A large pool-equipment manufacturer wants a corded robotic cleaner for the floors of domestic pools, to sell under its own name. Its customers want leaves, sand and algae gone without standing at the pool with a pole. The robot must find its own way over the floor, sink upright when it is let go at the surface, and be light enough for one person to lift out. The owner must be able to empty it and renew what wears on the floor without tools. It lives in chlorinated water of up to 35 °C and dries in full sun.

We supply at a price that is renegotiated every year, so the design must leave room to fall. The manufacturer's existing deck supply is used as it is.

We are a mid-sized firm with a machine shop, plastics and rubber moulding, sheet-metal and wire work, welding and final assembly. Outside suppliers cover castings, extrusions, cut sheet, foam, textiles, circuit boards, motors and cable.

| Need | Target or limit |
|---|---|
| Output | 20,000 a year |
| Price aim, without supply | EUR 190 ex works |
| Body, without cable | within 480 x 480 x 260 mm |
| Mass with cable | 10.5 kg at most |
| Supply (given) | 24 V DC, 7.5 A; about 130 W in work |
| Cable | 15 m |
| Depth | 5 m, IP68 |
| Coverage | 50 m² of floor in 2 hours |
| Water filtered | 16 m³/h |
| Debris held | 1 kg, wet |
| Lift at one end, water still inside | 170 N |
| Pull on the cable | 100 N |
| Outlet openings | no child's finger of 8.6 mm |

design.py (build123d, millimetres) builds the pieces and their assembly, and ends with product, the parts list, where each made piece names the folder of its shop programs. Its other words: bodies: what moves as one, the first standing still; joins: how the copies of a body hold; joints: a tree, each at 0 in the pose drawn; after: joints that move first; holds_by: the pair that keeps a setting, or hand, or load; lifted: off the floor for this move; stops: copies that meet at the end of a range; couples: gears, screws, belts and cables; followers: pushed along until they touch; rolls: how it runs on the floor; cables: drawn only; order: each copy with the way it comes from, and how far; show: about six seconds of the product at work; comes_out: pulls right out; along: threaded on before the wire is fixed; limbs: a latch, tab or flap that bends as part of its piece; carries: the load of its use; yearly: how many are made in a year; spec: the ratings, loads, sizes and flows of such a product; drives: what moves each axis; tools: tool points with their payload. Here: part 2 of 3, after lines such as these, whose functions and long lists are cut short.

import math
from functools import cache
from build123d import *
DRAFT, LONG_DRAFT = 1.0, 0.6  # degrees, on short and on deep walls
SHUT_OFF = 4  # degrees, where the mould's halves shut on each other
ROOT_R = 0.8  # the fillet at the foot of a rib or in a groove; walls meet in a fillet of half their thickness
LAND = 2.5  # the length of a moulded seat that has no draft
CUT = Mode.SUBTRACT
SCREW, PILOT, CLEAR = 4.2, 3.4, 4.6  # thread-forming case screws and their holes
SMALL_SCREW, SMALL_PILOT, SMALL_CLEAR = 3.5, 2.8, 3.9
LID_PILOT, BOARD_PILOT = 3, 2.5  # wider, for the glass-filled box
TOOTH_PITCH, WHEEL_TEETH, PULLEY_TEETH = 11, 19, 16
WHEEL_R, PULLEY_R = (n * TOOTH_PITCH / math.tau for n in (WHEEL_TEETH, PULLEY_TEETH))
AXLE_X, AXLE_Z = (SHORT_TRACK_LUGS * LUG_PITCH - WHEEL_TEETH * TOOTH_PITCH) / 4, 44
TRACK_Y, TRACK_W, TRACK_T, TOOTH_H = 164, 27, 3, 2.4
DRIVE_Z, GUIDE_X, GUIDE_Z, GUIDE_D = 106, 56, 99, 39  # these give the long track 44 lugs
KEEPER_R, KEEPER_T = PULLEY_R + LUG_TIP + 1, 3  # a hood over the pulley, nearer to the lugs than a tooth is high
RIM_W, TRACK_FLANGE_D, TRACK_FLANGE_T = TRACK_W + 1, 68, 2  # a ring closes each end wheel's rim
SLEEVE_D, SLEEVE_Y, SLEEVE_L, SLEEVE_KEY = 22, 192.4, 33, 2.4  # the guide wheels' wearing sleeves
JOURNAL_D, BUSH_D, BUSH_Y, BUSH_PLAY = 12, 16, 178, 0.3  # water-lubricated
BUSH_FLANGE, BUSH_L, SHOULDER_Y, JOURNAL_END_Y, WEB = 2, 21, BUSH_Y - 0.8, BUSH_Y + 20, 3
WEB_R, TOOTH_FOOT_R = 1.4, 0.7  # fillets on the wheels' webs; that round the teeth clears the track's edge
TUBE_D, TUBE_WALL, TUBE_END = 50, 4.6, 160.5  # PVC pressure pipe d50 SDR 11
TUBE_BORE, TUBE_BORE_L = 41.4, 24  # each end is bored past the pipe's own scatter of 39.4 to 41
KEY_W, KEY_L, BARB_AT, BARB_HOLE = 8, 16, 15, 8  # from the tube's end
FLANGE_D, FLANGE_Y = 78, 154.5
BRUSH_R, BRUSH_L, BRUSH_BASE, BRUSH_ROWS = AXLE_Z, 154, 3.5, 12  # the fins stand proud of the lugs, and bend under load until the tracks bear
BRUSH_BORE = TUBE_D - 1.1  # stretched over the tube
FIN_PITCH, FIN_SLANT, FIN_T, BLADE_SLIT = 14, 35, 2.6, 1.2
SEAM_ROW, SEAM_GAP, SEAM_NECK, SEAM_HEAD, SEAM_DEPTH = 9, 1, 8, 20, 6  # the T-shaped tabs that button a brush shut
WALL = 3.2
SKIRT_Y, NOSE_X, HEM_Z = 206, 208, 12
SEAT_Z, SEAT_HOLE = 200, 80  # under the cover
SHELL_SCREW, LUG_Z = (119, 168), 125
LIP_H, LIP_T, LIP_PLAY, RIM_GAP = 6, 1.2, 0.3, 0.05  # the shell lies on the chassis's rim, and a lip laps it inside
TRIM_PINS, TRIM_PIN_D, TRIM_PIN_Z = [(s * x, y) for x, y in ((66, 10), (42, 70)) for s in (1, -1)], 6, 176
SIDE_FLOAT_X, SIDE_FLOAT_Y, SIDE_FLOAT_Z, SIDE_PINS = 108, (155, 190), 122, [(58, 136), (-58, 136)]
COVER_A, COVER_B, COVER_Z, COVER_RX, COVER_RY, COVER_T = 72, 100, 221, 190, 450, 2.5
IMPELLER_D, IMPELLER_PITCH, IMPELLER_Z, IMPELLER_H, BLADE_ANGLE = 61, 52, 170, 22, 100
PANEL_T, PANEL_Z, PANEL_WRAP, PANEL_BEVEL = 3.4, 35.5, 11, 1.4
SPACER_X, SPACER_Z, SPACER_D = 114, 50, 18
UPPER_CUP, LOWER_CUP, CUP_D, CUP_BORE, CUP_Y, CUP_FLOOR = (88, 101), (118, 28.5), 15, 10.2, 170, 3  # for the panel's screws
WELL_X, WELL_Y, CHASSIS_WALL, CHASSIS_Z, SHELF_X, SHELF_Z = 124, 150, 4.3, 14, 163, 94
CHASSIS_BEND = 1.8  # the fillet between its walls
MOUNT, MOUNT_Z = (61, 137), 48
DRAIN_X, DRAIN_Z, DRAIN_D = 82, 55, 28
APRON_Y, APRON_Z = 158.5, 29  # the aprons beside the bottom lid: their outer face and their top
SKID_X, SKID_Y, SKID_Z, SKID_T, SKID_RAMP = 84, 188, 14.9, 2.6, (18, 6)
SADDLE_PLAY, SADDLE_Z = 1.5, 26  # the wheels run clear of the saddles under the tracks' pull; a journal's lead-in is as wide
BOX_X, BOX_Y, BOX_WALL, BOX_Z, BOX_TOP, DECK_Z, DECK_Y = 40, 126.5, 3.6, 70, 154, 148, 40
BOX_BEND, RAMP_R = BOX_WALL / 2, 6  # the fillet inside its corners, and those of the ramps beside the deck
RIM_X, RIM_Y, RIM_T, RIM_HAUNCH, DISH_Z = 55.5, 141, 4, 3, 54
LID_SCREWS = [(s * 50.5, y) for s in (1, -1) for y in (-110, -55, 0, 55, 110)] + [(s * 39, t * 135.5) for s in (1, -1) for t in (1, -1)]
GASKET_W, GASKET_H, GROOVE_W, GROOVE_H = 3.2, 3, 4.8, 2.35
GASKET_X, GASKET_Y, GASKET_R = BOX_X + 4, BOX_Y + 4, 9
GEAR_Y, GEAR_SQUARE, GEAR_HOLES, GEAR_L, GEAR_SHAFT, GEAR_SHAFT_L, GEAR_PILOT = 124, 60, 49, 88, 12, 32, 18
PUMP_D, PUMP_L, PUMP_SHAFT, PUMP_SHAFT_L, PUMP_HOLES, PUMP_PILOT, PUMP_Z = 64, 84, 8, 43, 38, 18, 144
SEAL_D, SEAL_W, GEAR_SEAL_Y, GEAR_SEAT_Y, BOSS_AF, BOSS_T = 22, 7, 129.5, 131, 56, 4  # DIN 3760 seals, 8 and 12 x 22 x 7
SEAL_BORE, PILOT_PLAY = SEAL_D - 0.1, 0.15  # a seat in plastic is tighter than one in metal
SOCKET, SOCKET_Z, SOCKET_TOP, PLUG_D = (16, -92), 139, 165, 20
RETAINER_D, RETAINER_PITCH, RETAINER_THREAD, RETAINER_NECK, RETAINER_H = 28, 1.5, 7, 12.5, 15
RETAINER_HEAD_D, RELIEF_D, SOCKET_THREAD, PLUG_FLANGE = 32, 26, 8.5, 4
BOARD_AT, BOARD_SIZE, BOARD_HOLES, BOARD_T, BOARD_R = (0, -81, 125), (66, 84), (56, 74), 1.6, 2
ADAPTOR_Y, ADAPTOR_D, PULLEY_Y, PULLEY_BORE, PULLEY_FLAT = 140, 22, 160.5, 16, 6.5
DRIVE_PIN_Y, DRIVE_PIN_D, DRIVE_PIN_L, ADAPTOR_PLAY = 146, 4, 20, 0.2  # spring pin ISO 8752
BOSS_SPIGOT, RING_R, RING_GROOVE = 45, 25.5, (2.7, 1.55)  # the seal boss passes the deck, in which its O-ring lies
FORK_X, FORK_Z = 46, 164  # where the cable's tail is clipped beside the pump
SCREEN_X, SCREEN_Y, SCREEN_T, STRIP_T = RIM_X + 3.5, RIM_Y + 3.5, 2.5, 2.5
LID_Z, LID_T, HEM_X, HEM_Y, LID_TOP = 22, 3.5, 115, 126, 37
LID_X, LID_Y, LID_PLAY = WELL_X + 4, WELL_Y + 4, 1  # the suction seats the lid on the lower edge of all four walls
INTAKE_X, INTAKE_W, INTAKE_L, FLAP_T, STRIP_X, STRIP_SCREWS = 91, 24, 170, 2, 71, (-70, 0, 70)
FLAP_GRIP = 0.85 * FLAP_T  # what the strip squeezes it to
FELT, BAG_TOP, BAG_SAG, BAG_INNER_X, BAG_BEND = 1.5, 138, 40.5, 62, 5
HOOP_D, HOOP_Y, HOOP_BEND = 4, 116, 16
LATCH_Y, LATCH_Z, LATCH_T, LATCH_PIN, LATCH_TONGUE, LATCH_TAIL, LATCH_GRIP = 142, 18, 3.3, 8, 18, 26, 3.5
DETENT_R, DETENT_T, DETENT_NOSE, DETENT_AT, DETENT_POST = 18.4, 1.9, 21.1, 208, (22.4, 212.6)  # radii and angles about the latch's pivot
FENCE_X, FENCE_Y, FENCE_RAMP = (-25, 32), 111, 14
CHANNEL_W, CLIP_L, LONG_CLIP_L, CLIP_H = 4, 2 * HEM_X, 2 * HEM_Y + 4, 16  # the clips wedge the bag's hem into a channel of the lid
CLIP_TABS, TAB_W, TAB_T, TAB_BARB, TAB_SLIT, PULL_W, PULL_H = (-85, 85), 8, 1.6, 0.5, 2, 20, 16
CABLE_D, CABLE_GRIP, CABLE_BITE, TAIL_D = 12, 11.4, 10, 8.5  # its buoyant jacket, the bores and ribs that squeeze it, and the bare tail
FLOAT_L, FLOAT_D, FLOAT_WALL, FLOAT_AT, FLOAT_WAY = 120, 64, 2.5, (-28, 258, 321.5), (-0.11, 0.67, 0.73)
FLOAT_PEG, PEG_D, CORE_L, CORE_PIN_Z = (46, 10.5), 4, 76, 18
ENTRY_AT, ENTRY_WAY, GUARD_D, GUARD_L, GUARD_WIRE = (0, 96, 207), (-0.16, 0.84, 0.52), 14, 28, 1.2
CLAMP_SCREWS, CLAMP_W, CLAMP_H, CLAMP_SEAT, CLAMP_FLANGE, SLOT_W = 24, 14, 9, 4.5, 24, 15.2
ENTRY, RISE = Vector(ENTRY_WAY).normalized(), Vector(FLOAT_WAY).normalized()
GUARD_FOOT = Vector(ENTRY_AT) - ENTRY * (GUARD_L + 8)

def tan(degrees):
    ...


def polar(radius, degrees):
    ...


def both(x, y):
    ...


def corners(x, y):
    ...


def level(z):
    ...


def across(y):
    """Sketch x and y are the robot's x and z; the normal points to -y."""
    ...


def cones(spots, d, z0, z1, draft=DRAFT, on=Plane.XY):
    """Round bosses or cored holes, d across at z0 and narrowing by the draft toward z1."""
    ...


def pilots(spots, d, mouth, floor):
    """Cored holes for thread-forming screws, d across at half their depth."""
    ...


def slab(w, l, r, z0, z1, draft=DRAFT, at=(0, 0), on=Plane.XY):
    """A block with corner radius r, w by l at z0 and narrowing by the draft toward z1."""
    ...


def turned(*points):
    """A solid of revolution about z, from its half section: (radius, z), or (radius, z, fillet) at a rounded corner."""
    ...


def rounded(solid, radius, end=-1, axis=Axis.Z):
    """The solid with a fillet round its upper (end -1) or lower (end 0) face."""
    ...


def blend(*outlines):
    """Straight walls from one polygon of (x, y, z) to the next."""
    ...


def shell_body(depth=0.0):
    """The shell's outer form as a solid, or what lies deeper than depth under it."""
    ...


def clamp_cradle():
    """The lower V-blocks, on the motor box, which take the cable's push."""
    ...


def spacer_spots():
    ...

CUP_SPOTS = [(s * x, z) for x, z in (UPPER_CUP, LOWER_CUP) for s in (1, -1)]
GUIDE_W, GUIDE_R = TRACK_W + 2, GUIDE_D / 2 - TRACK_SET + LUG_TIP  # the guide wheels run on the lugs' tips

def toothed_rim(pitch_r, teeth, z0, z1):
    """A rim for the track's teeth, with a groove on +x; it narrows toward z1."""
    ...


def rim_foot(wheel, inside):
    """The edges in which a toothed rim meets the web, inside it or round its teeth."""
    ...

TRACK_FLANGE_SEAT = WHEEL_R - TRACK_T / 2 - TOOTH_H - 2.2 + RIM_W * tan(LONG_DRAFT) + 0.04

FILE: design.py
def make_track_flange():
    """Pressed into the end wheel's rim once the track is on, which then runs between two flanges; the panel's ribs shut it in."""
    r, t, seat, deep = TRACK_FLANGE_D / 2, TRACK_FLANGE_T, TRACK_FLANGE_SEAT, 8
    with BuildPart() as flange:
        add(turned((seat - 2.2, 0, t / 2), (r - 0.02, 0), (r, -t / 2), (r - 2, -t), (seat, -t, t / 2),
            (seat - (deep - 1) * tan(LONG_DRAFT), 1 - t - deep), (seat - 0.8, -t - deep), (seat - 2, -t - deep)))
    return flange.part


def make_bush():
    """Its lug sits in a slot of the panel's boss."""
    bore, r = (JOURNAL_D + BUSH_PLAY) / 2, BUSH_D / 2 + 0.04
    with BuildPart() as bush:
        add(turned(
            (bore + 0.7, 0), (r + 2.4, 0), (r + 2.5, BUSH_FLANGE), (r, BUSH_FLANGE), (r - 0.2, BUSH_L - 0.6), (r - 0.7, BUSH_L),
            (bore, BUSH_L), (bore + 0.2, 0.5)))
        add(slab(3, 2.8, 0, BUSH_FLANGE, 6.5, at=(0, r + 0.9)))
    return bush.part


def make_wheel_tube():
    """Along x. Each end is bored for the wheel's spigot, with a notch for its key and a hole for its barb."""
    with BuildPart() as tube:
        with BuildSketch(Plane.YZ):
            Circle(TUBE_D / 2)
            Circle(TUBE_D / 2 - TUBE_WALL, mode=CUT)
        extrude(amount=TUBE_END, both=True)
        r, floor = TUBE_BORE / 2, TUBE_END - TUBE_BORE_L
        bore = turned((0, floor - 1), (r - 1, floor - 1), (r, floor), (r, TUBE_END - 0.8), (r + 0.8, TUBE_END), (0, TUBE_END))
        add([Rot(0, turn, 0) * bore for turn in (90, -90)], mode=CUT)
        with BuildSketch():
            with Locations((TUBE_END, 0), (-TUBE_END, 0)):
                SlotCenterToCenter(2 * KEY_L, KEY_W)
        extrude(amount=TUBE_D, mode=CUT)
        add(cones([(s * (TUBE_END - BARB_AT), 0) for s in (1, -1)], BARB_HOLE, 0, -TUBE_D, 0), mode=CUT)
    return tube.part


FIN_HEIGHTS = [BRUSH_L / 2 + (k - (BRUSH_L // FIN_PITCH - 1) / 2) * FIN_PITCH for k in range(BRUSH_L // FIN_PITCH)]


def brush_seam():
    """The gap between the brush's two edges, which button into each other with T-shaped tabs."""
    def edge(more):
        neck, head, deep = SEAM_NECK / 2 + more, SEAM_HEAD / 2 + more, SEAM_DEPTH + more
        tab = [(more - SEAM_DEPTH, -neck), (-more, -neck), (-more, -head), (deep, -head)]
        tabs = [(u, z + v) for z in FIN_HEIGHTS[1::2] for u, v in tab + [(u, -v) for u, v in tab[::-1]]]
        return [(more - SEAM_DEPTH, -1), *tabs, (more - SEAM_DEPTH, BRUSH_L + 1)]

    outline = edge(SEAM_GAP / 2) + edge(-SEAM_GAP / 2)[::-1]
    return Rot(0, 0, SEAM_ROW * 360 / BRUSH_ROWS) * blend(*([(x, u, z) for u, z in outline] for x in (TUBE_D / 3, TUBE_D / 2 + BRUSH_BASE + 1)))


def make_brush():
    """Half a roller's brush: two pairs of slit wiper blades with rungs, and eight rows of slanted fins. It is a mat that is wrapped round the tube
    and buttoned, so it is changed with the roller in place. Moulded curled, not flat."""
    bore, base, step = BRUSH_BORE / 2, TUBE_D / 2 + BRUSH_BASE, 360 / BRUSH_ROWS
    blades = (-1, 0, 5, 6)

    def fin(row, z, length, slant, tip=BRUSH_R):
        return slab(FIN_T, length, 0, base - 2, tip, 2, on=Plane.YZ).moved(Rot(0, 0, row * step) * Pos(0, 0, z) * Rot(slant, 0, 0))

    slit = slab(2 * FIN_T, BLADE_SLIT, 0, BRUSH_R - 4, BRUSH_R, -2, on=Plane.YZ)
    with BuildPart() as brush:
        add(turned((bore, 0), (base, 0), (base, BRUSH_L), (bore, BRUSH_L)))
        add(brush_seam(), mode=CUT)
        add([fin(row, BRUSH_L / 2, BRUSH_L - 2, 0) for row in blades])
        add([Rot(0, 0, row * step) * Pos(0, 0, z + FIN_PITCH / 2) * slit for row in blades for z in FIN_HEIGHTS[:-1]], mode=CUT)
        add([fin(row, z, 5.5 if row == SEAM_ROW else 13, FIN_SLANT * (-1) ** row) for row in (1, 2, 3, 4, 7, 8, 9, 10) for z in FIN_HEIGHTS])
        add([fin(row, z, 11.5, 90, BRUSH_R - 4) for row in (-0.5, 5.5) for z in FIN_HEIGHTS])
    return brush.part


def make_guide_sleeve():
    """Takes the guide wheel's wear off the chassis's spacer, on whose rib it is keyed; z runs inward from its flange."""
    r, less = SLEEVE_D / 2, SLEEVE_L * tan(LONG_DRAFT)
    bore = SPACER_D / 2 - (SLEEVE_Y - SIDE_Y) * tan(LONG_DRAFT) - 0.03
    with BuildPart() as sleeve:
        add(turned((bore - 0.02, -2), (r + 2.4, -2), (r + 2.5, 0), (r, 0), (r - less, SLEEVE_L - 0.5), (r - less - 0.5, SLEEVE_L),
            (bore + less + 0.5, SLEEVE_L), (bore + less, SLEEVE_L - 0.5)))
        add(slab(2 * SLEEVE_D, SLEEVE_KEY + 0.3, 0, SLEEVE_Y - TRACK_Y + 1.2, SLEEVE_L, -DRAFT), mode=CUT)
    return sleeve.part


def make_guide_wheel():
    """Its bore tapers as its sleeve does, so that it bears over its whole width."""
    r, w = GUIDE_D / 2, GUIDE_W
    bore, less = (SLEEVE_D + BUSH_PLAY) / 2, w * tan(LONG_DRAFT)
    with BuildPart() as wheel:
        add(turned(
            (bore - less, 0), (bore + 1.9, 0), (bore + 2.1, w / 2 - 1.2), (r - 2.5, w / 2 - 1.2), (r - 2.3, 0), (r - 0.2, 0), (r, w / 2),
            (r - 0.2, w), (r - 2.3, w), (r - 2.5, w / 2 + 1.2), (bore + 2.3, w / 2 + 1.2), (bore + 2.1, w), (bore + 0.4, w), (bore, w - 0.4)))
    return wheel.part


def flatted(d, flat):
    """The section of a shaft with a flat on +x."""
    with BuildSketch() as section:
        Circle(d / 2)
        with Locations((flat, 0)):
            Rectangle(d, d, align=(Align.MIN, Align.CENTER), mode=CUT)
    return section.sketch


def make_drive_pulley():
    hub = SHOULDER_Y - PULLEY_Y
    with BuildPart() as pulley:
        add(turned((0, 0), (PULLEY_R + 1.96, 0), (PULLEY_R + 2, WEB), (11, WEB, WEB_R), (10.7, hub), (0, hub)))
        add(toothed_rim(PULLEY_R, PULLEY_TEETH, WEB, WEB + TRACK_W + 1.5))
        fillet(rim_foot(pulley.part, inside=True), WEB_R)
        fillet(rim_foot(pulley.part, inside=False), TOOTH_FOOT_R)
        with PolarLocations(16.5, 4, 180 / PULLEY_TEETH):
            add(slab(12.4, 2.2, 0, WEB, hub - 2))
        extrude(level(hub) * flatted(PULLEY_BORE - 0.08, PULLEY_FLAT), amount=-hub, taper=-LONG_DRAFT, mode=CUT)
    return pulley.part


ADAPTOR_HUB, ADAPTOR_SEAT, ADAPTOR_L = PULLEY_Y - ADAPTOR_Y, SHOULDER_Y - ADAPTOR_Y, JOURNAL_END_Y - ADAPTOR_Y
ADAPTOR_BORE, ADAPTOR_BORE_L = GEAR_SHAFT + ADAPTOR_PLAY, GEAR_Y + GEAR_SHAFT_L + 1 - ADAPTOR_Y
ADAPTOR_ROOT_D = PULLEY_BORE + 2 * (ADAPTOR_SEAT - ADAPTOR_HUB) * tan(LONG_DRAFT)  # the seat tapers as the pulley's bore does


def make_shaft_adaptor():
    """It carries the pulley and ends in the panel's bush. A cross pin drives it, on which it can tilt by 0.7 degrees,
    so the bush may lie 0.6 off the gearmotor's axis."""
    hub, seat, journal, bore = ADAPTOR_D / 2, PULLEY_BORE / 2, JOURNAL_D / 2, ADAPTOR_BORE / 2
    with BuildPart() as adaptor:
        add(turned(
            (bore + 0.5, 0), (hub - 0.5, 0), (hub, 0.5), (hub, ADAPTOR_HUB), (ADAPTOR_ROOT_D / 2, ADAPTOR_HUB),
            (seat, ADAPTOR_SEAT - 0.5), (seat - 0.5, ADAPTOR_SEAT), (journal, ADAPTOR_SEAT),
            (journal, ADAPTOR_L - 1), (journal - 1, ADAPTOR_L), (0, ADAPTOR_L), (0, ADAPTOR_BORE_L + bore * tan(20)),
            (bore, ADAPTOR_BORE_L), (bore, 0.5)))
        with Locations((PULLEY_FLAT, -10, ADAPTOR_HUB)):
            Box(5, 20, ADAPTOR_SEAT - ADAPTOR_HUB, align=Align.MIN, mode=CUT)
        add(cones([(0, DRIVE_PIN_Y - ADAPTOR_Y)], DRIVE_PIN_D, -hub, hub, 0, on=Plane.YZ), mode=CUT)
    return adaptor.part


# ---------------------------------------------------------------- chassis

SIDE_Y = WELL_Y + CHASSIS_WALL
END_FOOT_X, END_TOP_X = WELL_X + CHASSIS_WALL - 0.6, WELL_X + CHASSIS_WALL + 0.3  # an end wall's outer face
SIDE = Plane((0, 0, 0), x_dir=(-1, 0, 0), z_dir=(0, 1, 0))  # sketch y is the height, the normal points to +y


def chassis_well():
    """The room inside the chassis, which opens downward and upward from the motor box's level, and the room for the bottom lid between the aprons."""
    rebate = slab(2 * SHELF_X, 2 * (LID_Y + LID_PLAY), 0, LID_FLOOR, CHASSIS_Z - 1, -DRAFT)
    return [*(slab(2 * WELL_X, 2 * WELL_Y, 4, BOX_Z, z, -LONG_DRAFT) for z in (LID_FLOOR, COVER_Z)), rebate]


def shelf_edges():
    """What is rounded off where each end wall turns into its shelf."""
    r, top = CHASSIS_BEND + WALL, SHELF_Z + WALL
    x = WELL_X + (top - BOX_Z) * tan(LONG_DRAFT)
    with BuildPart() as edges:
        with BuildSketch(across(0)):
            with Locations((0, top)):
                Rectangle(2 * (x + r), 2 * r)
            with Locations((x + r, top - r), (-x - r, top - r)):
                Circle(r, mode=CUT)
        extrude(amount=WELL_Y - 1, both=True)
    return edges.part


def saddle_relief():
    """The draft on the back of a saddle, which the core forms."""
    lean = (SHELF_Z - CHASSIS_Z) * tan(LONG_DRAFT)
    return blend(*([(top, SIDE_Y, SHELF_Z), (foot, SIDE_Y, CHASSIS_Z), (foot, SIDE_Y + lean, CHASSIS_Z)]
        for foot, top in ((END_FOOT_X, END_TOP_X), (NOSE_X, NOSE_X))))


def saddle():
    """An arch round an end wheel's flange. With the chassis upside down the roller lies in it, and the tracks then draw it in,
    until the panel's bushes lift it clear."""
    r, back = FLANGE_D / 2 + SADDLE_PLAY, WELL_X + 1
    with BuildPart() as arch_web:
        with BuildSketch(SIDE.offset(SIDE_Y)):
            Polygon((AXLE_X + 1, SADDLE_Z), (AXLE_X + 1, AXLE_Z + r + 4), (SHELF_X - 2, SHELF_Z + 2), (back, SHELF_Z + 2), (back, SADDLE_Z), align=None)
        extrude(amount=APRON_Y - SIDE_Y, taper=DRAFT)
        add(cones([(AXLE_X, AXLE_Z)], 2 * r, SIDE_Y, APRON_Y, -DRAFT, on=SIDE), mode=CUT)
        add(saddle_relief().mirror(Plane.YZ), mode=CUT)
    return arch_web.part


def skid():
    """Stands just over the teeth of the track's lower run, and backs it on the break of a slope, so that the belly stays clear."""
    def outline(y, less):
        (run, rise), low, high = SKID_RAMP, SKID_Z + less, SKID_Z + SKID_T - less
        half = [(SKID_X, low), (SKID_X + run - less, low + rise), (SKID_X + run - less, high + rise), (SKID_X - 0.4, high)]
        return [(x, y, z) for x, z in half + [(-x, z) for x, z in half[::-1]]]

    def gusset(x):
        return blend(*([(x - w, y, SKID_Z + 1), (x + w, y, SKID_Z + 1), (x + w, y, z), (x - w, y, z)]
            for y, w, z in ((APRON_Y - 1, 1.3, APRON_Z - 1), (SKID_Y - 2, 1, SKID_Z + SKID_T + 1))))

    return [blend(outline(APRON_Y - 1, 0), outline(SKID_Y, 0.3)), *(gusset(s * x) for x in (22, 50, 78) for s in (1, -1))]


def side_fittings():
    """What stands out of a side wall: four spacers and four screw bosses for the panel, two lugs for the shell's screws, two saddles and the skid."""
    guides, spacers = spacer_spots()
    x, y = SHELL_SCREW
    r, length = SPACER_D / 2, SKIRT_Y - PANEL_T - 0.3 - SIDE_Y
    spacer = turned((0, -1), (r + 1.9, -1), (r + 1.9, 0), (r, 0, CHASSIS_BEND), (r - length * tan(LONG_DRAFT), length, ROOT_R), (0, length))
    with BuildPart() as lug:
        add(cones([(x, y)], 10, LUG_Z, LUG_Z - 17))
        add(blend(*([(x - w, at, LUG_Z), (x + w, at, LUG_Z), (x + w, at, LUG_Z - h), (x - w, at, LUG_Z - h)]
            for at, w, h in ((SIDE_Y - 1, 5.6, 19), (y, 5, 17)))))
        add(slab(5, 7, 1, LUG_Z, LUG_Z - 14, at=(x, y - 9)), mode=CUT)
        add(pilots([(x, y)], PILOT, LUG_Z, LUG_Z - 14.5), mode=CUT)
    return [
        *(SIDE * Pos(*spot, SIDE_Y) * spacer for spot in guides + spacers),
        *(slab(SLEEVE_D + 4, SLEEVE_KEY, 0, SIDE_Y, TRACK_Y - 1.4, at=at, on=SIDE) for at in guides),
        *cones(CUP_SPOTS, 9.4, SIDE_Y, CUP_Y, on=SIDE),
        *(solid for half in (lug.part, saddle()) for solid in (half, half.mirror(Plane.YZ))),
        slab(2 * (WELL_X + 3.5), APRON_Z - CHASSIS_Z, 0, SIDE_Y - 1, APRON_Y, at=(0, (APRON_Z + CHASSIS_Z) / 2), on=SIDE),
        *skid(),
    ]


def drive_fittings():
    """On the drive's side only: the keeper, under which the track's teeth can't ride out of the pulley, and the pins for the side float."""
    end, root = TRACK_Y + TRACK_W - 2, SIDE_Y - 1
    less = (end - root) * tan(LONG_DRAFT)
    inner, outer, foot = KEEPER_R - 0.1, KEEPER_R + KEEPER_T, SIDE_Y - 0.3
    ring = turned((inner - 2, root), (outer + 2, root), (outer + 2, foot), (outer, foot, CHASSIS_BEND), (outer - less, end),
        (inner + less, end), (inner, foot, CHASSIS_BEND), (inner - 2, foot))
    keeper = SIDE * Pos(0, DRIVE_Z) * ring & slab(100, 60, 0, root, end, at=(0, DRIVE_Z + 41), on=SIDE)
    return [keeper, *cones(SIDE_PINS, TRIM_PIN_D, root, SIDE_FLOAT_Y[0] + 16, LONG_DRAFT, on=SIDE)]


def side_holes():
    """What the slide cores out of a side wall: the spacers' bores, the screws' pilots, two spoked drains and the latch's slot."""
    guides, spacers = spacer_spots()
    drains = [(s * DRAIN_X, DRAIN_Z) for s in (1, -1)]

    def slot(y, more):  # its floor is a ramp that lifts the tongue in
        floor, top = LATCH_Z - more, LATCH_Z + LATCH_T + 0.5 + more
        return [(7 + more, y, top), (7 + more, y, floor), (-5.5, y, floor), (-15 - more, y, floor - 0.4), (-15 - more, y, top)]

    with BuildPart() as windows:
        add(cones(drains, DRAIN_D, SIDE_Y, WELL_Y - 1, 2, on=SIDE))
        add(cones(drains, 9, SIDE_Y, WELL_Y - 1, -2, on=SIDE), mode=CUT)
        add([slab(*size, 0, SIDE_Y, WELL_Y - 1, -2, at=at, on=SIDE) for at in drains for size in ((3.4, 40), (40, 3.4))], mode=CUT)
    return [
        windows.part,
        *cones(drains, 4, SIDE_Y, WELL_Y - 1, 0, on=SIDE),
        *(rounded(bore, CHASSIS_BEND, 0, Axis.Y) for bore in cones(guides + spacers, SPACER_D - 6, SIDE_Y, SKIRT_Y, -LONG_DRAFT, on=SIDE)),
        *cones(CUP_SPOTS, PILOT + 0.15, CUP_Y, SIDE_Y + 0.5, LONG_DRAFT, on=SIDE),
        blend(slot(LID_Y, 0), slot(APRON_Y, 0.05)),
    ]


def make_chassis():
    x, y = MOUNT
    with BuildPart() as chassis:
        with BuildSketch(across(0)) as side_view:  # seen from the side: the frame, and a shelf over each brush
            outline = [(END_FOOT_X, CHASSIS_Z), (END_TOP_X, SHELF_Z), (SHELF_X, SHELF_Z), (SHELF_X - 1.5, SEAT_Z)]
            Polygon(*outline, *((-u, z) for u, z in outline[::-1]), align=None)
            fillet(side_view.vertices().group_by(Axis.Y)[1].sort_by(Axis.X)[1:3], CHASSIS_BEND)
        extrude(amount=SIDE_Y, both=True)
        for side in (1, -1):  # draft above the slides
            add(blend(*([(u, side * SIDE_Y, LUG_Z), (u, side * (SIDE_Y - 0.8), SEAT_Z), (u, side * (SIDE_Y + 5), SEAT_Z)]
                for u in (-200, 200))), mode=CUT)
        add(Pos(0, 0, -RIM_GAP) * shell_body(WALL), mode=Mode.INTERSECT)
        for turn in (0, 180):
            add([Rot(0, 0, turn) * solid for solid in side_fittings()])
            add([Rot(0, 0, turn) * solid for solid in side_holes()], mode=CUT)
        fillet([chassis.edges().sort_by_distance((0, side * SIDE_Y, APRON_Z))[0] for side in (1, -1)], CHASSIS_BEND)
        add(drive_fittings())
        add(chassis_well(), mode=CUT)
        add([rounded(slab(2 * (SHELF_X - WALL), 2 * WELL_Y + 0.8, 4, SHELF_Z + WALL, COVER_Z, -LONG_DRAFT), WALL / 2, 0), shelf_edges()], mode=CUT)
        add(cones([(0, DRIVE_Z)], ADAPTOR_D + 1.2, WELL_Y - 1, SIDE_Y, -DRAFT, on=SIDE), mode=CUT)
        add(cones(corners(x, y), 9.4, BOX_Z, MOUNT_Z, LONG_DRAFT))
        add([slab(3.6, 12, 0, BOX_Z, MOUNT_Z, LONG_DRAFT, at=at) for at in corners(x, WELL_Y - 4.5)])
        add([*pilots(corners(x, y), PILOT, BOX_Z, (BOX_Z + MOUNT_Z) / 2), *pilots(corners(x, y), PILOT, MOUNT_Z, (BOX_Z + MOUNT_Z) / 2)], mode=CUT)
    return chassis.part


def make_drain_diaphragm():
    """Suction holds it on the wall; it lets the water out when the cleaner is lifted."""
    wall = CHASSIS_WALL - 0.15
    with BuildPart() as diaphragm:
        add(turned((0, -2.5), (4, -2.2), (6, -1.2), (DRAIN_D / 2 + 2, -1), (DRAIN_D / 2 + 2, 0), (2, 0), (2, wall), (2.5, wall),
            (2.5, wall + 0.6), (1.2, wall + 3), (0, wall + 3)))
    return diaphragm.part


# ---------------------------------------------------------------- motor unit


def box_form(depth):
    """The motor box's body, depth under its outside, with the deck for the pump sunk into its top."""
    ramp = BOX_TOP - DECK_Z
    with BuildPart() as form:
        add(slab(2 * (BOX_X + BOX_WALL - depth), 2 * (BOX_Y + BOX_WALL - depth), 9 - depth, BOX_Z,
            BOX_TOP - depth * (DECK_Z - PUMP_Z) / BOX_WALL, LONG_DRAFT))
        deck, y = DECK_Z - depth * (DECK_Z - PUMP_Z) / BOX_WALL, DECK_Y + depth / 2
        add(blend(*([(x, -y, deck), (x, y, deck), (x, y + 2 * ramp, deck + 2 * ramp), (x, -y - 2 * ramp, deck + 2 * ramp)]
            for x in (-60, 60))), mode=CUT)
        crosswise = form.edges().filter_by_position(Axis.X, -1, 1)
        fillet(crosswise.filter_by_position(Axis.Y, -2 * DECK_Y, 2 * DECK_Y), RAMP_R)
        fillet(form.edges().group_by(Axis.Z)[-1].sort_by(Axis.Y)[0], BOX_BEND + BOX_WALL - depth)  # it runs on all round the top
    return form.part


def gasket_ring(width, z0, z1):
    outer, inner = (slab(2 * GASKET_X + more, 2 * GASKET_Y + more, GASKET_R + more / 2, z0, z1, 0) for more in (width, -width))
    return outer - inner


def board_spots():
    return [(x, BOARD_AT[1] + y) for x, y in corners(BOARD_HOLES[0] / 2, BOARD_HOLES[1] / 2)]


GEAR_SPOTS = [(x, DRIVE_Z + z) for x, z in corners(GEAR_HOLES / 2, GEAR_HOLES / 2)]


def tail_fork():
    """A clip on the middle rib, which grips the cable's tail and keeps it outside the impeller tube's legs; it comes with its fillets to the wall."""
    with BuildPart() as fork:
        add(box_form(0) & slab(30, 20, 0, BOX_Z + RIM_T, DECK_Z - 6, 0, at=(FORK_X, 0)))
        add(slab(17.6, 4, 0, BOX_Z + RIM_T, FORK_Z + 8, LONG_DRAFT, at=(FORK_X, 0)))
        fillet(fork.edges(Select.NEW).sort_by(SortBy.LENGTH)[-2:], BOX_BEND)
        add(slab(TAIL_D - 0.3, 10, 0, FORK_Z, FORK_Z + 8, -DRAFT, at=(FORK_X, 0)), mode=CUT)
        add(cones([(FORK_X, FORK_Z)], TAIL_D - 0.3, -5, 5, 0, on=Plane.XZ), mode=CUT)
    return fork.part


def make_motor_box(tapped=True):
    rim_top, ceiling = BOX_Z + RIM_T, BOX_TOP - (DECK_Z - PUMP_Z)

    def rail(x, half, foot_y, head_y):
        steps = ((half, foot_y, rim_top + 2), (half + 0.8, head_y, ceiling + 1))
        return blend(*([(x - w, y, z), (x + w, y, z), (x + w, BOX_Y + 1, z), (x - w, BOX_Y + 1, z)] for w, y, z in steps))

    def rib(root, foot, head, y, top):
        return blend(*([(root, y - t, z), (x, y - t, z), (x, y + t, z), (root, y + t, z)] for x, t, z in ((foot, 1.5, rim_top - 1), (head, 0.8, top))))

    with BuildPart() as box:
        add(box_form(0))
        flange = slab(2 * RIM_X, 2 * RIM_Y, 12, BOX_Z, rim_top - 0.4)
        ridge = slab(2 * (BOX_X + 2.6), 2 * (BOX_Y + 2.6), 8, rim_top + RIM_HAUNCH, BOX_TOP)
        haunch = Solid.make_loft([flange.faces().sort_by(Axis.Z)[-1].outer_wire(), ridge.faces().sort_by(Axis.Z)[0].outer_wire()])
        add(flange + haunch)  # it lies over the gasket's groove
        fillet(box.edges(Select.NEW).filter_by_position(Axis.Z, rim_top, DRIVE_Z), BOX_BEND)
        add(tail_fork())
        add([slab(20, 11, 5.4, BOX_Z, rim_top - 0.6, at=(x - math.copysign(4.5, x), y)) for x, y in corners(*MOUNT)])
        add(cones(LID_SCREWS, 7.6, rim_top - 1, rim_top + 8))
        for x, y in LID_SCREWS:  # a rib ties each screw's boss to the wall, and stiffens this against the water's pressure
            s, t = math.copysign(1, x), math.copysign(1, y)
            if abs(y) < BOX_Y:
                add(rib(s * (BOX_X + 1), s * (RIM_X - 1.5), s * (BOX_X + 3.5), y, DECK_Z - 4))
            else:
                add(Rot(0, 0, 90) * rib(t * (BOX_Y - 1), t * (RIM_Y - 2), t * (BOX_Y + 2), -x, DRIVE_Z))
        add(clamp_cradle())
        add(cones([SOCKET], RETAINER_D + 7, BOX_TOP - 1, SOCKET_TOP)
            + cones([(0, DRIVE_Z)], SEAL_D + 7, BOX_Y + 1, GEAR_SEAL_Y + SEAL_W + 0.5, on=SIDE))
        fillet(box.edges(Select.NEW), BOX_BEND)
        add(cones(GEAR_SPOTS, 11, BOX_Y + 1, GEAR_SEAT_Y, on=SIDE))
        add(box_form(BOX_WALL), mode=CUT)
        for x in (GEAR_HOLES / 2, -GEAR_HOLES / 2):  # rails for the gearmotor's flange, each with two narrow lands that have no draft
            add(rail(x, 3, GEAR_Y + 0.8, GEAR_Y + 0.02))
            add([rail(x + s * 3.7, 0.6, GEAR_Y, GEAR_Y) for s in (1, -1)])
        add(cones([SOCKET], PLUG_D + 6.4, ceiling + 1, SOCKET_Z - 3))
        fillet(box.edges(Select.NEW), BOX_BEND)
        add([boss & box_form(2) for boss in cones(board_spots(), 5.8, BOARD_AT[2], BOX_TOP, -LONG_DRAFT)])
        add(pilots(board_spots(), BOARD_PILOT, BOARD_AT[2], BOARD_AT[2] + 10), mode=CUT)
        add(cones([SOCKET], RETAINER_D - RETAINER_PITCH - 0.1, BOX_TOP, SOCKET_TOP, -LONG_DRAFT), mode=CUT)
        if tapped:
            add(cones([SOCKET], RETAINER_D, SOCKET_TOP, SOCKET_TOP - SOCKET_THREAD, 0), mode=CUT)
        add(cones([SOCKET], PLUG_D + 0.2, SOCKET_Z, BOX_TOP, -LONG_DRAFT), mode=CUT)
        add(cones([SOCKET], PLUG_D + 2.2, BOX_TOP, BOX_TOP - 3, 20), mode=CUT)  # a lead-in that opens wider than the plug's O-ring
        add(cones([SOCKET], 12, SOCKET_Z - 3, SOCKET_Z, 0), mode=CUT)
        add(cones([(0, 0)], BOSS_SPIGOT + PILOT_PLAY, PUMP_Z, DECK_Z, -DRAFT), mode=CUT)
        w, deep = RING_GROOVE
        add(turned(*((RING_R + s * (w / 2 - less), z) for s, less, z in (
            (-1, 0, DECK_Z), (1, 0, DECK_Z), (1, 0.05, DECK_Z - deep), (-1, 0.05, DECK_Z - deep)))), mode=CUT)
        add(cones([(0, DRIVE_Z)], SEAL_BORE, GEAR_SEAL_Y, RIM_Y, 0, on=SIDE), mode=CUT)
        add(cones([(0, DRIVE_Z)], SEAL_BORE, GEAR_SEAL_Y + SEAL_W - 0.5, GEAR_SEAL_Y + SEAL_W + 1, -20, on=SIDE), mode=CUT)  # lead-in
        add(cones([(0, DRIVE_Z)], GEAR_PILOT + PILOT_PLAY, GEAR_Y - 1, GEAR_SEAL_Y, -DRAFT, on=SIDE), mode=CUT)
        add(cones(GEAR_SPOTS, 4.5, GEAR_Y, GEAR_SEAT_Y, 0, on=SIDE), mode=CUT)
        add(rounded(gasket_ring(GROOVE_W, BOX_Z, BOX_Z + GROOVE_H), ROOT_R), mode=CUT)
        add(pilots(LID_SCREWS, LID_PILOT, BOX_Z, rim_top + 7), mode=CUT)
        add(cones(corners(*MOUNT), CLEAR, BOX_Z, rim_top, 0), mode=CUT)
    return box.part


def make_box_gasket():
    with BuildPart() as gasket:
        add(gasket_ring(GASKET_W, 0, GASKET_H))
    return gasket.part


SACHET_AT, SACHET_SIZE = (0, 82), (40, 56)


def make_box_lid():
    under, floor = BOX_Z - RIM_T, DISH_Z + BOX_WALL
    with BuildPart() as lid:
        add(slab(2 * RIM_X, 2 * RIM_Y, 12, BOX_Z, under))
        add(rounded(slab(2 * (BOX_X + 2), 2 * (BOX_Y + 2), 8, under, DISH_Z, 2), BOX_BEND + BOX_WALL, 0))
        fillet(lid.faces().filter_by(Plane.XY).sort_by(Axis.Z)[1].inner_wires()[0].edges(), BOX_BEND)
        add(slab(2 * BOX_X - 0.4, 2 * BOX_Y - 0.4, 5.4, BOX_Z, BOX_Z + 2, 5))  # spigot
        add(rounded(slab(2 * BOX_X - 3.6, 2 * BOX_Y - 3.6, 4.4, BOX_Z + 2, floor, 2), BOX_BEND, 0), mode=CUT)
        add([slab(2 * BOX_X - 3, 2.2, 0, floor, floor + 8, at=(0, y))
            for y in (-112, -82, -52, SACHET_AT[1] - SACHET_SIZE[1] / 2 - 1.3, SACHET_AT[1] + SACHET_SIZE[1] / 2 + 1.3)])
        add([slab(2.2, SACHET_SIZE[1] + 2, 0, floor, floor + 8, at=(s * (SACHET_SIZE[0] / 2 + 1.3), SACHET_AT[1])) for s in (1, -1)])
        add(cones(LID_SCREWS, SMALL_CLEAR, under, BOX_Z, 0), mode=CUT)
    return lid.part


BOSS_SHORT = 0.2  # the spigot is shorter than the deck is thick, so that the motor's screws clamp the deck
BOSS_FOOT, BOSS_NECK, BOSS_PILOT = PUMP_Z - DECK_Z + BOSS_SHORT, SEAL_D + 6, PUMP_PILOT + 0.04
SEAL_Z = PUMP_Z - DECK_Z + 2.5  # the floor of the seals' bore
BOSS_TOP = SEAL_Z + 2 * SEAL_W + 1

def make_seal_boss():
    """The pump motor's heat sink: heat paste joins the motor's face to its spigot, and its hexagon stands in the pump's stream,
    which keeps the motor about 40 K above the pool. Its bore centres the motor and two seals in a row, with grease between them."""
    spigot, neck, seat, pilot = BOSS_SPIGOT / 2, BOSS_NECK / 2, SEAL_D / 2, BOSS_PILOT / 2
    with BuildPart() as boss:
        with BuildSketch():
            RegularPolygon(BOSS_AF / 2, 6, major_radius=False)
        extrude(amount=BOSS_T)
        add(turned((0, BOSS_FOOT), (spigot - 0.4, BOSS_FOOT), (spigot, BOSS_FOOT + 0.4), (spigot, 0), (0, 0)))
        add(turned((0, BOSS_T), (neck, BOSS_T), (neck, BOSS_TOP - 0.5), (neck - 0.5, BOSS_TOP), (0, BOSS_TOP)))
        add(turned((0, BOSS_FOOT), (pilot, BOSS_FOOT), (pilot, SEAL_Z), (seat, SEAL_Z), (seat, BOSS_TOP - 1), (seat + 0.4, BOSS_TOP), (0, BOSS_TOP)), mode=CUT)
        add(cones(both(0, PUMP_HOLES / 2), 4.5, BOSS_FOOT, BOSS_T, 0), mode=CUT)
    return boss.part


HUB_D, BLADE_T, BLADE_Z = 14.5, 2.2, 3
SHAFT_TOP = PUMP_Z + PUMP_SHAFT_L - IMPELLER_Z


def helicoid(r0, r1, below, above, start=0.0, end=BLADE_ANGLE, floor=None):
    """A blade between two radii, so far below and above its screw surface; with floor, all that lies under it."""
    def section(angle):
        z = BLADE_Z + IMPELLER_PITCH * angle / 360
        low = z - below if floor is None else floor
        return Wire.make_polygon([(*polar(r, -angle), h) for r, h in ((r0, low), (r1, low), (r1, z + above), (r0, z + above))])

    return Solid.make_loft([section(start + (end - start) * k / 8) for k in range(9)])


def under_blade(r0, r1):
    """What lies under a blade between two radii, with a wall that leans out from its trailing edge, where the mould shuts off."""
    top = BLADE_Z + IMPELLER_PITCH * BLADE_ANGLE / 360 - BLADE_T / 2
    wall = blend(*([(r, 0, top), (r, 0.5, -1), (r, -(top + 1) * tan(SHUT_OFF), -1)] for r in (r0, r1)))
    return helicoid(r0, r1, 0, 0, floor=-1) + wall.rotate(Axis.Z, -BLADE_ANGLE)


def make_impeller():
    """It turns anticlockwise, seen from above, which lifts the water and tightens its screw."""
    with BuildPart() as impeller:
        add(turned((0, 0), (HUB_D / 2 - 0.1, 0), (HUB_D / 2 - 0.3, IMPELLER_H - 2), (HUB_D / 2 - 1.3, IMPELLER_H), (0, IMPELLER_H)))
        with PolarLocations(0, 3):
            add(helicoid(HUB_D / 2 - 1, IMPELLER_D / 2, BLADE_T / 2, BLADE_T / 2))
            add(under_blade(HUB_D / 2 - 1, HUB_D) & cones([(0, 0)], HUB_D, 0, IMPELLER_H,
                -LONG_DRAFT)[0])  # under a blade the draft runs the other way
        extrude(level(SHAFT_TOP) * flatted(PUMP_SHAFT + PILOT_PLAY, PUMP_SHAFT / 2 - 0.92), amount=-SHAFT_TOP, taper=-LONG_DRAFT, mode=CUT)
        add(cones([(0, 0)], 4.4, SHAFT_TOP, IMPELLER_H, 0), mode=CUT)
        add(cones([(0, 0)], 9, SHAFT_TOP + 3, IMPELLER_H, 0), mode=CUT)
    return impeller.part


def make_board():
    """The parts stand on +z."""
    with BuildPart() as board:
        with BuildSketch():
            RectangleRounded(*BOARD_SIZE, BOARD_R)
            with GridLocations(*BOARD_HOLES, 2, 2):
                Circle(1.6, mode=CUT)
        extrude(amount=BOARD_T)
    return board.part


def make_plug_retainer(threaded=True):
    """A threaded ring, M28 x 1.5, with sockets for a pin spanner."""
    r = RETAINER_D / 2
    with BuildPart() as ring:
        shank = [(r - 1, 0), (r + 0.1, 1), (r + 0.25, RETAINER_NECK)]
        if threaded:
            shank = [(r - 1, 0), (r, 1), (r, RETAINER_THREAD), (RELIEF_D / 2, RETAINER_THREAD), (RELIEF_D / 2, RETAINER_NECK)]
        head = [(RETAINER_HEAD_D / 2, RETAINER_NECK), (RETAINER_HEAD_D / 2 - 0.04, RETAINER_H), (7.55, RETAINER_H), (7.5, RETAINER_NECK)]
        add(turned((11.4, 0), *shank, *head, (11.25, RETAINER_NECK)))
        add(cones([polar(11, 60 * k + 30) for k in range(6)], 3, RETAINER_H, RETAINER_NECK + 0.9), mode=CUT)
    return ring.part


def make_filter_screen():
    """A lattice tray that keeps the bag off the motor box."""
    x, y, t = SCREEN_X, SCREEN_Y, SCREEN_T
    with BuildPart() as screen:
        add(slab(2 * x, 2 * y, 6, t, 0))
        add([slab(20, 11, 5.4, t, 0, at=(u - math.copysign(4.5, u), v)) for u, v in corners(*MOUNT)])
        add([slab(2.2, 2 * MOUNT[1] - 14, 0, t, BOX_Z - MOUNT_Z + t, at=(s * (x - 1.3), 0)) for s in (1, -1)])
        add([slab(2 * MOUNT[0] - 16, 2.2, 0, t, BOX_Z - MOUNT_Z + t, at=(0, s * (y - 1.3))) for s in (1, -1)])
        with BuildSketch():
            with GridLocations(14.8, 13.6, 7, 19):
                Rectangle(11.8, 10.6)
        extrude(amount=t, mode=CUT)
        add(cones(corners(*MOUNT), CLEAR, 0, t, 0), mode=CUT)
    return screen.part


# ---------------------------------------------------------------- bottom lid and filter

LID_FLOOR = LID_Z + LID_T
HOOP_X = (HEM_X + BAG_INNER_X + FELT) / 2
LOBE_R = HEM_X - HOOP_X  # inside the felt
CLIP_SIDES = [(0, HEM_X), (90, HEM_Y), (180, HEM_X), (270, HEM_Y)]
STRIP_SPOTS = [(s * STRIP_X, y) for s in (1, -1) for y in STRIP_SCREWS]


def latch_fence():
    """A wall round a latch, as deep as its grip, with ramps that lift the cleaner over what it meets; and the posts that stop and catch the latch."""
    (x0, x1), end = FENCE_X, LID_Y - 1
    walls = [slab(2.2, end - FENCE_Y + 1.1, 0, LID_Z, CHASSIS_Z, at=(x, (end + FENCE_Y - 1.1) / 2)) for x in FENCE_X]
    walls.append(slab(x1 - x0, 2.2, 0, LID_Z, CHASSIS_Z, at=((x0 + x1) / 2, FENCE_Y)))
    ramps = [blend(*([(x, y - t, z), (x + way * reach, y - t, z), (x + way * reach, y + t, z), (x, y + t, z)]
        for reach, t, z in ((FENCE_RAMP, 1, LID_Z), (1, 0.85, CHASSIS_Z))))
        for x, way in zip(FENCE_X, (-1, 1)) for y in (FENCE_Y, (FENCE_Y + end - 2) / 2, end - 2)]
    stops = cones([(-7, LATCH_Y - 24), (18, LATCH_Y + 7)], 4, LID_Z, LATCH_Z, 0)
    post = Pos(0, LATCH_Y) * Rot(0, 0, DETENT_POST[1]) * Pos(DETENT_POST[0], 0) * Rot(0, 0, 45) * slab(3.6, 3.6, 0.5, LID_Z, LATCH_Z, LONG_DRAFT)
    return [*walls, *ramps, *stops, post]


def make_bottom_lid():
    intakes = [(INTAKE_X, 0), (-INTAKE_X, 0)]
    with BuildPart() as lid:
        add(slab(2 * LID_X, 2 * LID_Y, 5, LID_FLOOR, LID_Z))
        add(slab(2 * (HEM_X + CHANNEL_W + 2.4), 2 * (HEM_Y + CHANNEL_W + 2.4), 3.4, LID_FLOOR, LID_TOP - 2, LONG_DRAFT))  # the channel's outer wall
        add(slab(2 * (HEM_X + CHANNEL_W), 2 * (HEM_Y + CHANNEL_W), 1, LID_FLOOR, LID_TOP, -LONG_DRAFT), mode=CUT)
        add(slab(2 * HEM_X, 2 * HEM_Y, 1, LID_FLOOR, LID_TOP, LONG_DRAFT))  # the wall for the bag's hem
        add(slab(2 * HEM_X - 5, 2 * HEM_Y - 5, 1, LID_FLOOR, LID_TOP, -LONG_DRAFT), mode=CUT)
        add([slab(2 * (INTAKE_X - INTAKE_W / 2), 2, 0, LID_FLOOR, LID_TOP - 3, at=(0, y)) for y in STRIP_SCREWS])
        add([slab(2, 2 * HEM_Y - 2, 0, LID_FLOOR, LID_TOP - 3, at=(x, 0)) for x in (-30, 30)])
        add([slab(2.2, INTAKE_L + 5, 0, LID_FLOOR, LID_TOP, at=(s * STRIP_X, 0)) for s in (1, -1)])
        for at in intakes:
            add(slab(INTAKE_W + 5.4, INTAKE_L + 5.4, 5, LID_FLOOR, LID_TOP, at=at))
            add(slab(INTAKE_W + 5.4, INTAKE_L + 5.4, 5, LID_Z, CHASSIS_Z, at=at))
            add(slab(INTAKE_W, INTAKE_L, 2.5, LID_TOP, CHASSIS_Z, -DRAFT, at=at), mode=CUT)
        add([Rot(0, 0, turn) * slab(TAB_T + 0.2, TAB_W + 0.2, 0, LID_FLOOR, LID_Z, -LONG_DRAFT, at=(hem + CHANNEL_W - 0.1 - TAB_T / 2, y))
            for turn, hem in CLIP_SIDES for y in CLIP_TABS], mode=CUT)
        add(cones(STRIP_SPOTS, 7.4, LID_FLOOR, LID_TOP))
        add(pilots(STRIP_SPOTS, SMALL_PILOT, LID_TOP, LID_FLOOR), mode=CUT)
        add(cones(corners(HOOP_X, HOOP_Y), 9, LID_FLOOR, LID_TOP + 4))
        add(cones(corners(HOOP_X, HOOP_Y), HOOP_D - 0.08, LID_FLOOR, LID_FLOOR + LAND, 0), mode=CUT)
        add(cones(corners(HOOP_X, HOOP_Y), HOOP_D - 0.08, LID_FLOOR + LAND, LID_TOP + 4, -LONG_DRAFT), mode=CUT)
        add(cones(both(0, LATCH_Y), LATCH_PIN, LID_Z, LATCH_Z, LONG_DRAFT))
        add(cones(both(0, LATCH_Y), LATCH_PIN, LID_FLOOR, LID_TOP - 4))
        add(pilots(both(0, LATCH_Y), SMALL_PILOT, LATCH_Z, LID_TOP - 6), mode=CUT)
        for turn in (0, 180):
            add([Rot(0, 0, turn) * solid for solid in latch_fence()])
            add([Rot(0, 0, turn) * blend(*([(HEM_X + CHANNEL_W + 1, y - t, z), (x, y - t, z), (x, y + t, z), (HEM_X + CHANNEL_W + 1, y + t, z)]
                for x, t, z in ((WELL_X + 0.5 - LID_PLAY, 1.1, LID_FLOOR), (WELL_X - 2.4, 0.95, LID_TOP - 2))))
                for y in (-HOOP_Y, HOOP_Y)])  # wedges that lead the lid in between the end walls
    return lid.part


def make_latch():
    """A turn button: its tongue, at +y, goes into the chassis's apron. A spring arm holds it shut: its nose bends 1 mm to pass a post
    of the lid, which takes 9 N at the grip."""
    inner, outer, tip = DETENT_R - DETENT_T / 2, DETENT_R + DETENT_T / 2, DETENT_AT - 6
    with BuildPart() as latch:
        with BuildSketch():
            Circle(outer)
            Circle(inner, mode=CUT)
            Polygon((0, 0), polar(2 * outer, tip), polar(2 * outer, 270), align=None, mode=Mode.INTERSECT)
            with Locations(Rot(0, 0, DETENT_AT)):
                Polygon((outer - 0.3, -2.25), (DETENT_NOSE, -0.2), (DETENT_NOSE, 0.2), (outer - 0.3, 2.25), align=None)
            Circle(8.5)
            with Locations((0, (LATCH_TONGUE - LATCH_TAIL) / 2)):
                RectangleRounded(10, LATCH_TONGUE + LATCH_TAIL, 2)
            Circle(LATCH_PIN / 2 + 0.15, mode=CUT)
        extrude(amount=LATCH_T)
        add(slab(2.6, 15, 1, 0, -LATCH_GRIP, at=(0, 8.5 - LATCH_TAIL)))  # finger grip
    return latch.part


FLAP_X0, FLAP_X1, FLAP_L, FLAP_R, FLAP_HOLE = STRIP_X - 6, INTAKE_X + INTAKE_W / 2 + 4, INTAKE_L + 8, 3, 6


def make_flap():
    with BuildPart() as flap:
        with BuildSketch():
            with Locations(((FLAP_X0 + FLAP_X1) / 2, 0)):
                RectangleRounded(FLAP_X1 - FLAP_X0, FLAP_L, FLAP_R)
            with Locations(*STRIP_SPOTS[:3]):
                Circle(FLAP_HOLE / 2, mode=CUT)
        extrude(amount=FLAP_T)
    return flap.part


def make_flap_strip():
    """Its three spigots pass the flap and stop on the lid's bosses."""
    screws = [(0, y) for y in STRIP_SCREWS]
    with BuildPart() as strip:
        add(slab(8, FLAP_L, 2, 0, STRIP_T))
        add(cones(screws, FLAP_HOLE, 0, -FLAP_GRIP))
        add(cones(screws, SMALL_CLEAR, -FLAP_GRIP, STRIP_T, 0), mode=CUT)
    return strip.part


def make_bag_hoop():
    """Bent wire that holds a lobe of the bag up. Its legs are sprung into their sockets, and the bag shuts it in."""
    top = BAG_TOP - FELT - HOOP_D / 2 - LID_FLOOR
    with BuildPart() as hoop:
        with BuildLine():
            FilletPolyline((0, -HOOP_Y, 0), (0, -HOOP_Y, top), (0, HOOP_Y, top), (0, HOOP_Y, 0), radius=HOOP_BEND)
        with BuildSketch():
            with Locations((0, -HOOP_Y)):
                Circle(HOOP_D / 2)
        sweep()
    return hoop.part


def bag_outline(out):
    """The bag seen from the side, out from the inside of its felt: two lobes, and a sag under the motor box."""
    r, bend, centre = LOBE_R + out, BAG_BEND + FELT - out, BAG_TOP - FELT - LOBE_R
    x0, x1, sag = HOOP_X - r, HOOP_X + r, BAG_SAG + out
    with BuildSketch() as side:
        with BuildLine():
            Polyline((0, LID_FLOOR), (x1, LID_FLOOR), (x1, centre))
            ThreePointArc((x1, centre), (HOOP_X, centre + r), (x0, centre))
            FilletPolyline((x0, centre), (x0, sag), (0, sag), radius=bend)
            mirror(about=Plane.YZ)
        make_face()
    return side.sketch


def make_bag_band():
    """The felt that runs from hem to hem over both lobes."""
    with BuildPart() as band:
        extrude(bag_outline(FELT) - bag_outline(0), amount=HEM_Y + FELT, dir=(0, 0, 1), both=True)
    return band.part


def make_bag_gusset():
    with BuildPart() as gusset:
        extrude(bag_outline(0), amount=FELT, dir=(0, 0, 1))
    return gusset.part


def make_clip(length):
    """A wedge strip that is thumbed into the lid's channel, x upward. Two ribs bite the hem, and two split tabs with sloped shoulders
    click through the lid; over each stands a tongue to pull it out by."""
    half, under = TAB_W / 2, -LID_T - 0.1
    tab = [(0.5, half), (under, half), (under - TAB_BARB, half + TAB_BARB), (under - 1, half + TAB_BARB), (under - 3, half - 0.8)]
    with BuildPart() as clip:
        with BuildSketch(Plane.XZ):
            Polygon((0, 0), (CLIP_H, 0), (CLIP_H, 2.4), (10, 2.4), (8, 3), (6.5, 2.6), (5, 2.6), (3.5, 3), (0, TAB_T), align=None)
        extrude(amount=length / 2, both=True)
        with BuildSketch():
            with Locations(*((0, y) for y in CLIP_TABS)):
                Polygon(*tab, *((x, -y) for x, y in tab[::-1]), align=None)
                Rectangle(8, TAB_SLIT, align=(Align.MAX, Align.CENTER), mode=CUT)
            with Locations(*((CLIP_H + PULL_H / 2 - 3, y) for y in CLIP_TABS)):
                RectangleRounded(PULL_H + 6, PULL_W, 5)
        extrude(amount=TAB_T, dir=(0, 0, 1))
        add([slab(2, PULL_W - 8, 0, TAB_T, 2.4, 10, at=(CLIP_H + PULL_H - 3, y)) for y in CLIP_TABS])  # a bead for the finger
    return clip.part


def make_bag_clip():
    return make_clip(CLIP_L)


def make_long_bag_clip():
    return make_clip(LONG_CLIP_L)


# ---------------------------------------------------------------- on the cable, which runs along x


def egg(depth, length):
    """Half of the float's form, depth under its skin and cut off at that length."""
    with BuildPart() as form:
        with BuildSketch():
            Ellipse(FLOAT_L / 2 + 2.5 - depth, FLOAT_D / 2 - depth)
            Rectangle(length, FLOAT_D, align=(Align.CENTER, Align.MIN), mode=Mode.INTERSECT)
        revolve(axis=Axis.X, revolution_arc=180)
    return form.part


def make_float_half():
    x, y = FLOAT_PEG
    with BuildPart() as room:
        add(egg(FLOAT_WALL, FLOAT_L - 2 * FLOAT_WALL))
        add(cones([(x, -y), (-x, -y)], 7, 0, FLOAT_D, -DRAFT), mode=CUT)
        add(cones([(x, y), (-x, y)], PEG_D - 0.2, 0, FLOAT_D, -LONG_DRAFT), mode=CUT)
        add(cones([(0, 0)], PEG_D, CORE_PIN_Z, FLOAT_D, -DRAFT), mode=CUT)  # a pin for the foam
    with BuildPart() as half:
        add(egg(0, FLOAT_L))
        add(room.part, mode=CUT)
        add(cones([(0, 0)], CABLE_GRIP, -FLOAT_L, FLOAT_L, 0, on=Plane.YZ), mode=CUT)
        add(cones([(x, y), (-x, y)], PEG_D - 0.2, 0, -6, LONG_DRAFT))  # pegs and sockets locate the halves for welding
        add(cones([(x, -y), (-x, -y)], PEG_D, 0, 15.5, LONG_DRAFT), mode=CUT)
        # the slits are as wide as a blade of the mould must be
        add([slab(1.2, length, 0, 5, FLOAT_D, -LONG_DRAFT, at=(u, 0)) for u, length in ((-52, 7), (-14, 11), (22, 11))], mode=CUT)
    return half.part


def make_float_core():
    """Closed-cell foam."""
    with BuildPart() as core:
        add(egg(FLOAT_WALL + 0.2, CORE_L))
        add(cones([(0, 0)], CABLE_D + 0.4, -FLOAT_L, FLOAT_L, 0, on=Plane.YZ), mode=CUT)
        add(cones([(0, 0)], PEG_D - 0.1, CORE_PIN_Z - 1, FLOAT_D, -DRAFT), mode=CUT)
    return core.part


def make_cable_clamp():
    """One of two like halves. Two ribs bite the jacket, and its ears lie between the V-blocks of shell and motor box."""
    r, half = CABLE_GRIP / 2, CLAMP_W / 2
    ribs = [point for x in (-3, 3) for point in ((r, x - 1.2), (CABLE_BITE / 2, x - 0.3), (CABLE_BITE / 2, x + 0.3), (r, x + 1.2))]
    with BuildPart() as clamp:
        add(slab(CLAMP_W, CLAMP_SCREWS + 9, 4.4, 0, 3))
        add(cones([(0, 0)], CABLE_D + 5, -half, half, 0, on=Plane.YZ)[0] & slab(CLAMP_W, CLAMP_SCREWS, 0, 0, CLAMP_H))
        add(cones([(0, 0)], CLAMP_FLANGE, 0, half, 0, on=Plane.YZ)[0] & slab(3, CLAMP_FLANGE + 2, 0, 0, CLAMP_FLANGE, at=(half - 1.5, 0)))
        add(cones([(0, -CLAMP_SCREWS / 2)], 7.2, 3, CLAMP_H) + cones([(0, CLAMP_SCREWS / 2)], 7.2, 3, CLAMP_SEAT))
        add(Plane.YZ * turned((0, -half), (r, -half), *ribs, (r, half), (0, half)), mode=CUT)
        add(cones([(0, CLAMP_SCREWS / 2)], SMALL_CLEAR, 0, CLAMP_SEAT, 0), mode=CUT)
        add(pilots([(0, -CLAMP_SCREWS / 2)], SMALL_PILOT, CLAMP_H, 0), mode=CUT)
    return clamp.part


def make_cable_guard():
    with BuildPart() as guard:
        add(turned((GUARD_D / 2 - GUARD_WIRE, 0), (GUARD_D / 2, 0), (GUARD_D / 2, GUARD_L), (GUARD_D / 2 - GUARD_WIRE, GUARD_L)))
    return guard.part


# ---------------------------------------------------------------- bought parts

BRUSH_GEAR_TURN, BRUSH_GEAR_R = 55, 46


def make_gearmotor_case():
    """The flange's face lies on z = 0 and the shaft points to +z."""
    holes = corners(GEAR_HOLES / 2, GEAR_HOLES / 2)
    with BuildPart() as case:
        add(slab(GEAR_SQUARE, GEAR_SQUARE, 5, 0, -6, 0))
        add(turned((0, 4), (GEAR_PILOT / 2 - 0.5, 4), (GEAR_PILOT / 2, 3.5), (GEAR_PILOT / 2, -3), (27, -3), (27, -28), (28, -28),
            (28, -64), (27.5, -64), (27.5, -80), (26, -80), (25, -GEAR_L), (0, -GEAR_L)))
        add(cones(holes, 8, -6, -12, 0))
        add(cones(holes, 4, 0, -12, 0), mode=CUT)
        add(cones([(0, 0)], GEAR_SHAFT + 0.2, 4, -10, 0), mode=CUT)
    return case.part


def make_gearmotor_shaft():
    r = GEAR_SHAFT / 2
    with BuildPart() as shaft:
        add(turned((0, -10), (r, -10), (r, GEAR_SHAFT_L - 0.8), (r - 0.5, GEAR_SHAFT_L), (0, GEAR_SHAFT_L)))
        add(cones([(0, DRIVE_PIN_Y - GEAR_Y)], DRIVE_PIN_D + ADAPTOR_PLAY, -r, r, 0, on=Plane.YZ), mode=CUT)
    return shaft.part


def make_pump_motor_case():
    """The front face lies on z = 0; two brush holders stand out of the rear cap."""
    r = PUMP_D / 2
    with BuildPart() as case:
        add(turned((0, 2), (PUMP_PILOT / 2 - 0.5, 2), (PUMP_PILOT / 2, 1.5), (PUMP_PILOT / 2, 0), (r - 1, 0), (r, -1), (r, 16 - PUMP_L),
            (r - 1, 16 - PUMP_L), (r - 1, 4 - PUMP_L), (13, 4 - PUMP_L), (12, -PUMP_L), (0, -PUMP_L)))
        with Locations(Location((0, 0, 8.5 - PUMP_L), (0, 0, BRUSH_GEAR_TURN))):
            Box(2 * BRUSH_GEAR_R, 11, 11)
        add(cones(both(0, PUMP_HOLES / 2), 4, 0, -10, 0), mode=CUT)
        add(cones([(0, 0)], PUMP_SHAFT + 0.2, 2, -10, 0), mode=CUT)
    return case.part


def make_pump_motor_shaft():
    r = PUMP_SHAFT / 2
    with BuildPart() as shaft:
        add(turned((0, -10), (r, -10), (r, PUMP_SHAFT_L - 0.8), (r - 0.5, PUMP_SHAFT_L), (2, PUMP_SHAFT_L), (2, PUMP_SHAFT_L - 12),
            (0, PUMP_SHAFT_L - 12)))
        with Locations((r - 1, -r, PUMP_SHAFT_L - 18)):
            Box(r, 2 * r, 18, align=Align.MIN, mode=CUT)
    return shaft.part


def make_shaft_seal(d):
    """Its sprung lip, at +z, faces the water."""
    r, h = d / 2, (SEAL_D - d) / 2
    ring = [(0.93, 0), (1, 0.1), (1, 0.9), (0.93, 1), (0.76, 1), (0.72, 0.95), (0.72, 0.28)]
    lip = [(0.3, 0.28), (0.25, 0.42), (0.3, 0.56), (0.41, 0.62), (0.41, 0.72), (0.36, 0.88), (0.3, 0.95), (0.23, 0.95), (0, 0.72),
        (0.205, 0.28), (0.22, 0)]
    with BuildPart() as seal:
        add(turned(*((r + a * h, b * SEAL_W) for a, b in ring), *((r + a * SEAL_W, b * SEAL_W) for a, b in lip)))
    return seal.part


def make_socket_insert():
    """Two brass pins in a sealed bung, with solder tails."""
    with BuildPart() as insert:
        add(turned((0, -4), (5.92, -4), (5.92, 0), (8, 0), (8, 1.5), (0, 1.5)))
        add(cones([(3, 0), (-3, 0)], 2.4, -7, 9, 0))
        add(cones([(0, 5)], 2, 1.5, 5, 0))  # key
    return insert.part


PLUG_SEAT = BOX_TOP - SOCKET_Z


def make_cable_plug():
    """Moulded onto the cable's end, with a groove for its O-ring."""
    r = PLUG_D / 2
    with BuildPart() as plug:
        add(turned((0, 2), (r - 0.6, 2), (r, 2.6), (r, 7), (r - 1.4, 7), (r - 1.4, 9.8), (r, 9.8), (r, PLUG_SEAT), (r + 2.8, PLUG_SEAT),
            (r + 2.8, PLUG_SEAT + PLUG_FLANGE), (6.5, PLUG_SEAT + PLUG_FLANGE), (6, PLUG_SEAT + 6), (0, PLUG_SEAT + 6)))
        add(cones([(3, 0), (-3, 0)], 2.4, 2, 10, 0), mode=CUT)
        add(cones([(0, 5)], 2.3, 2, 6, 0), mode=CUT)
    return plug.part


TAIL_START = GUARD_FOOT - ENTRY * (CLAMP_W + 0.5)
FLOAT_ENDS = [Vector(FLOAT_AT) + RISE * (s * (FLOAT_L / 2 + 1)) for s in (-1, 1)]
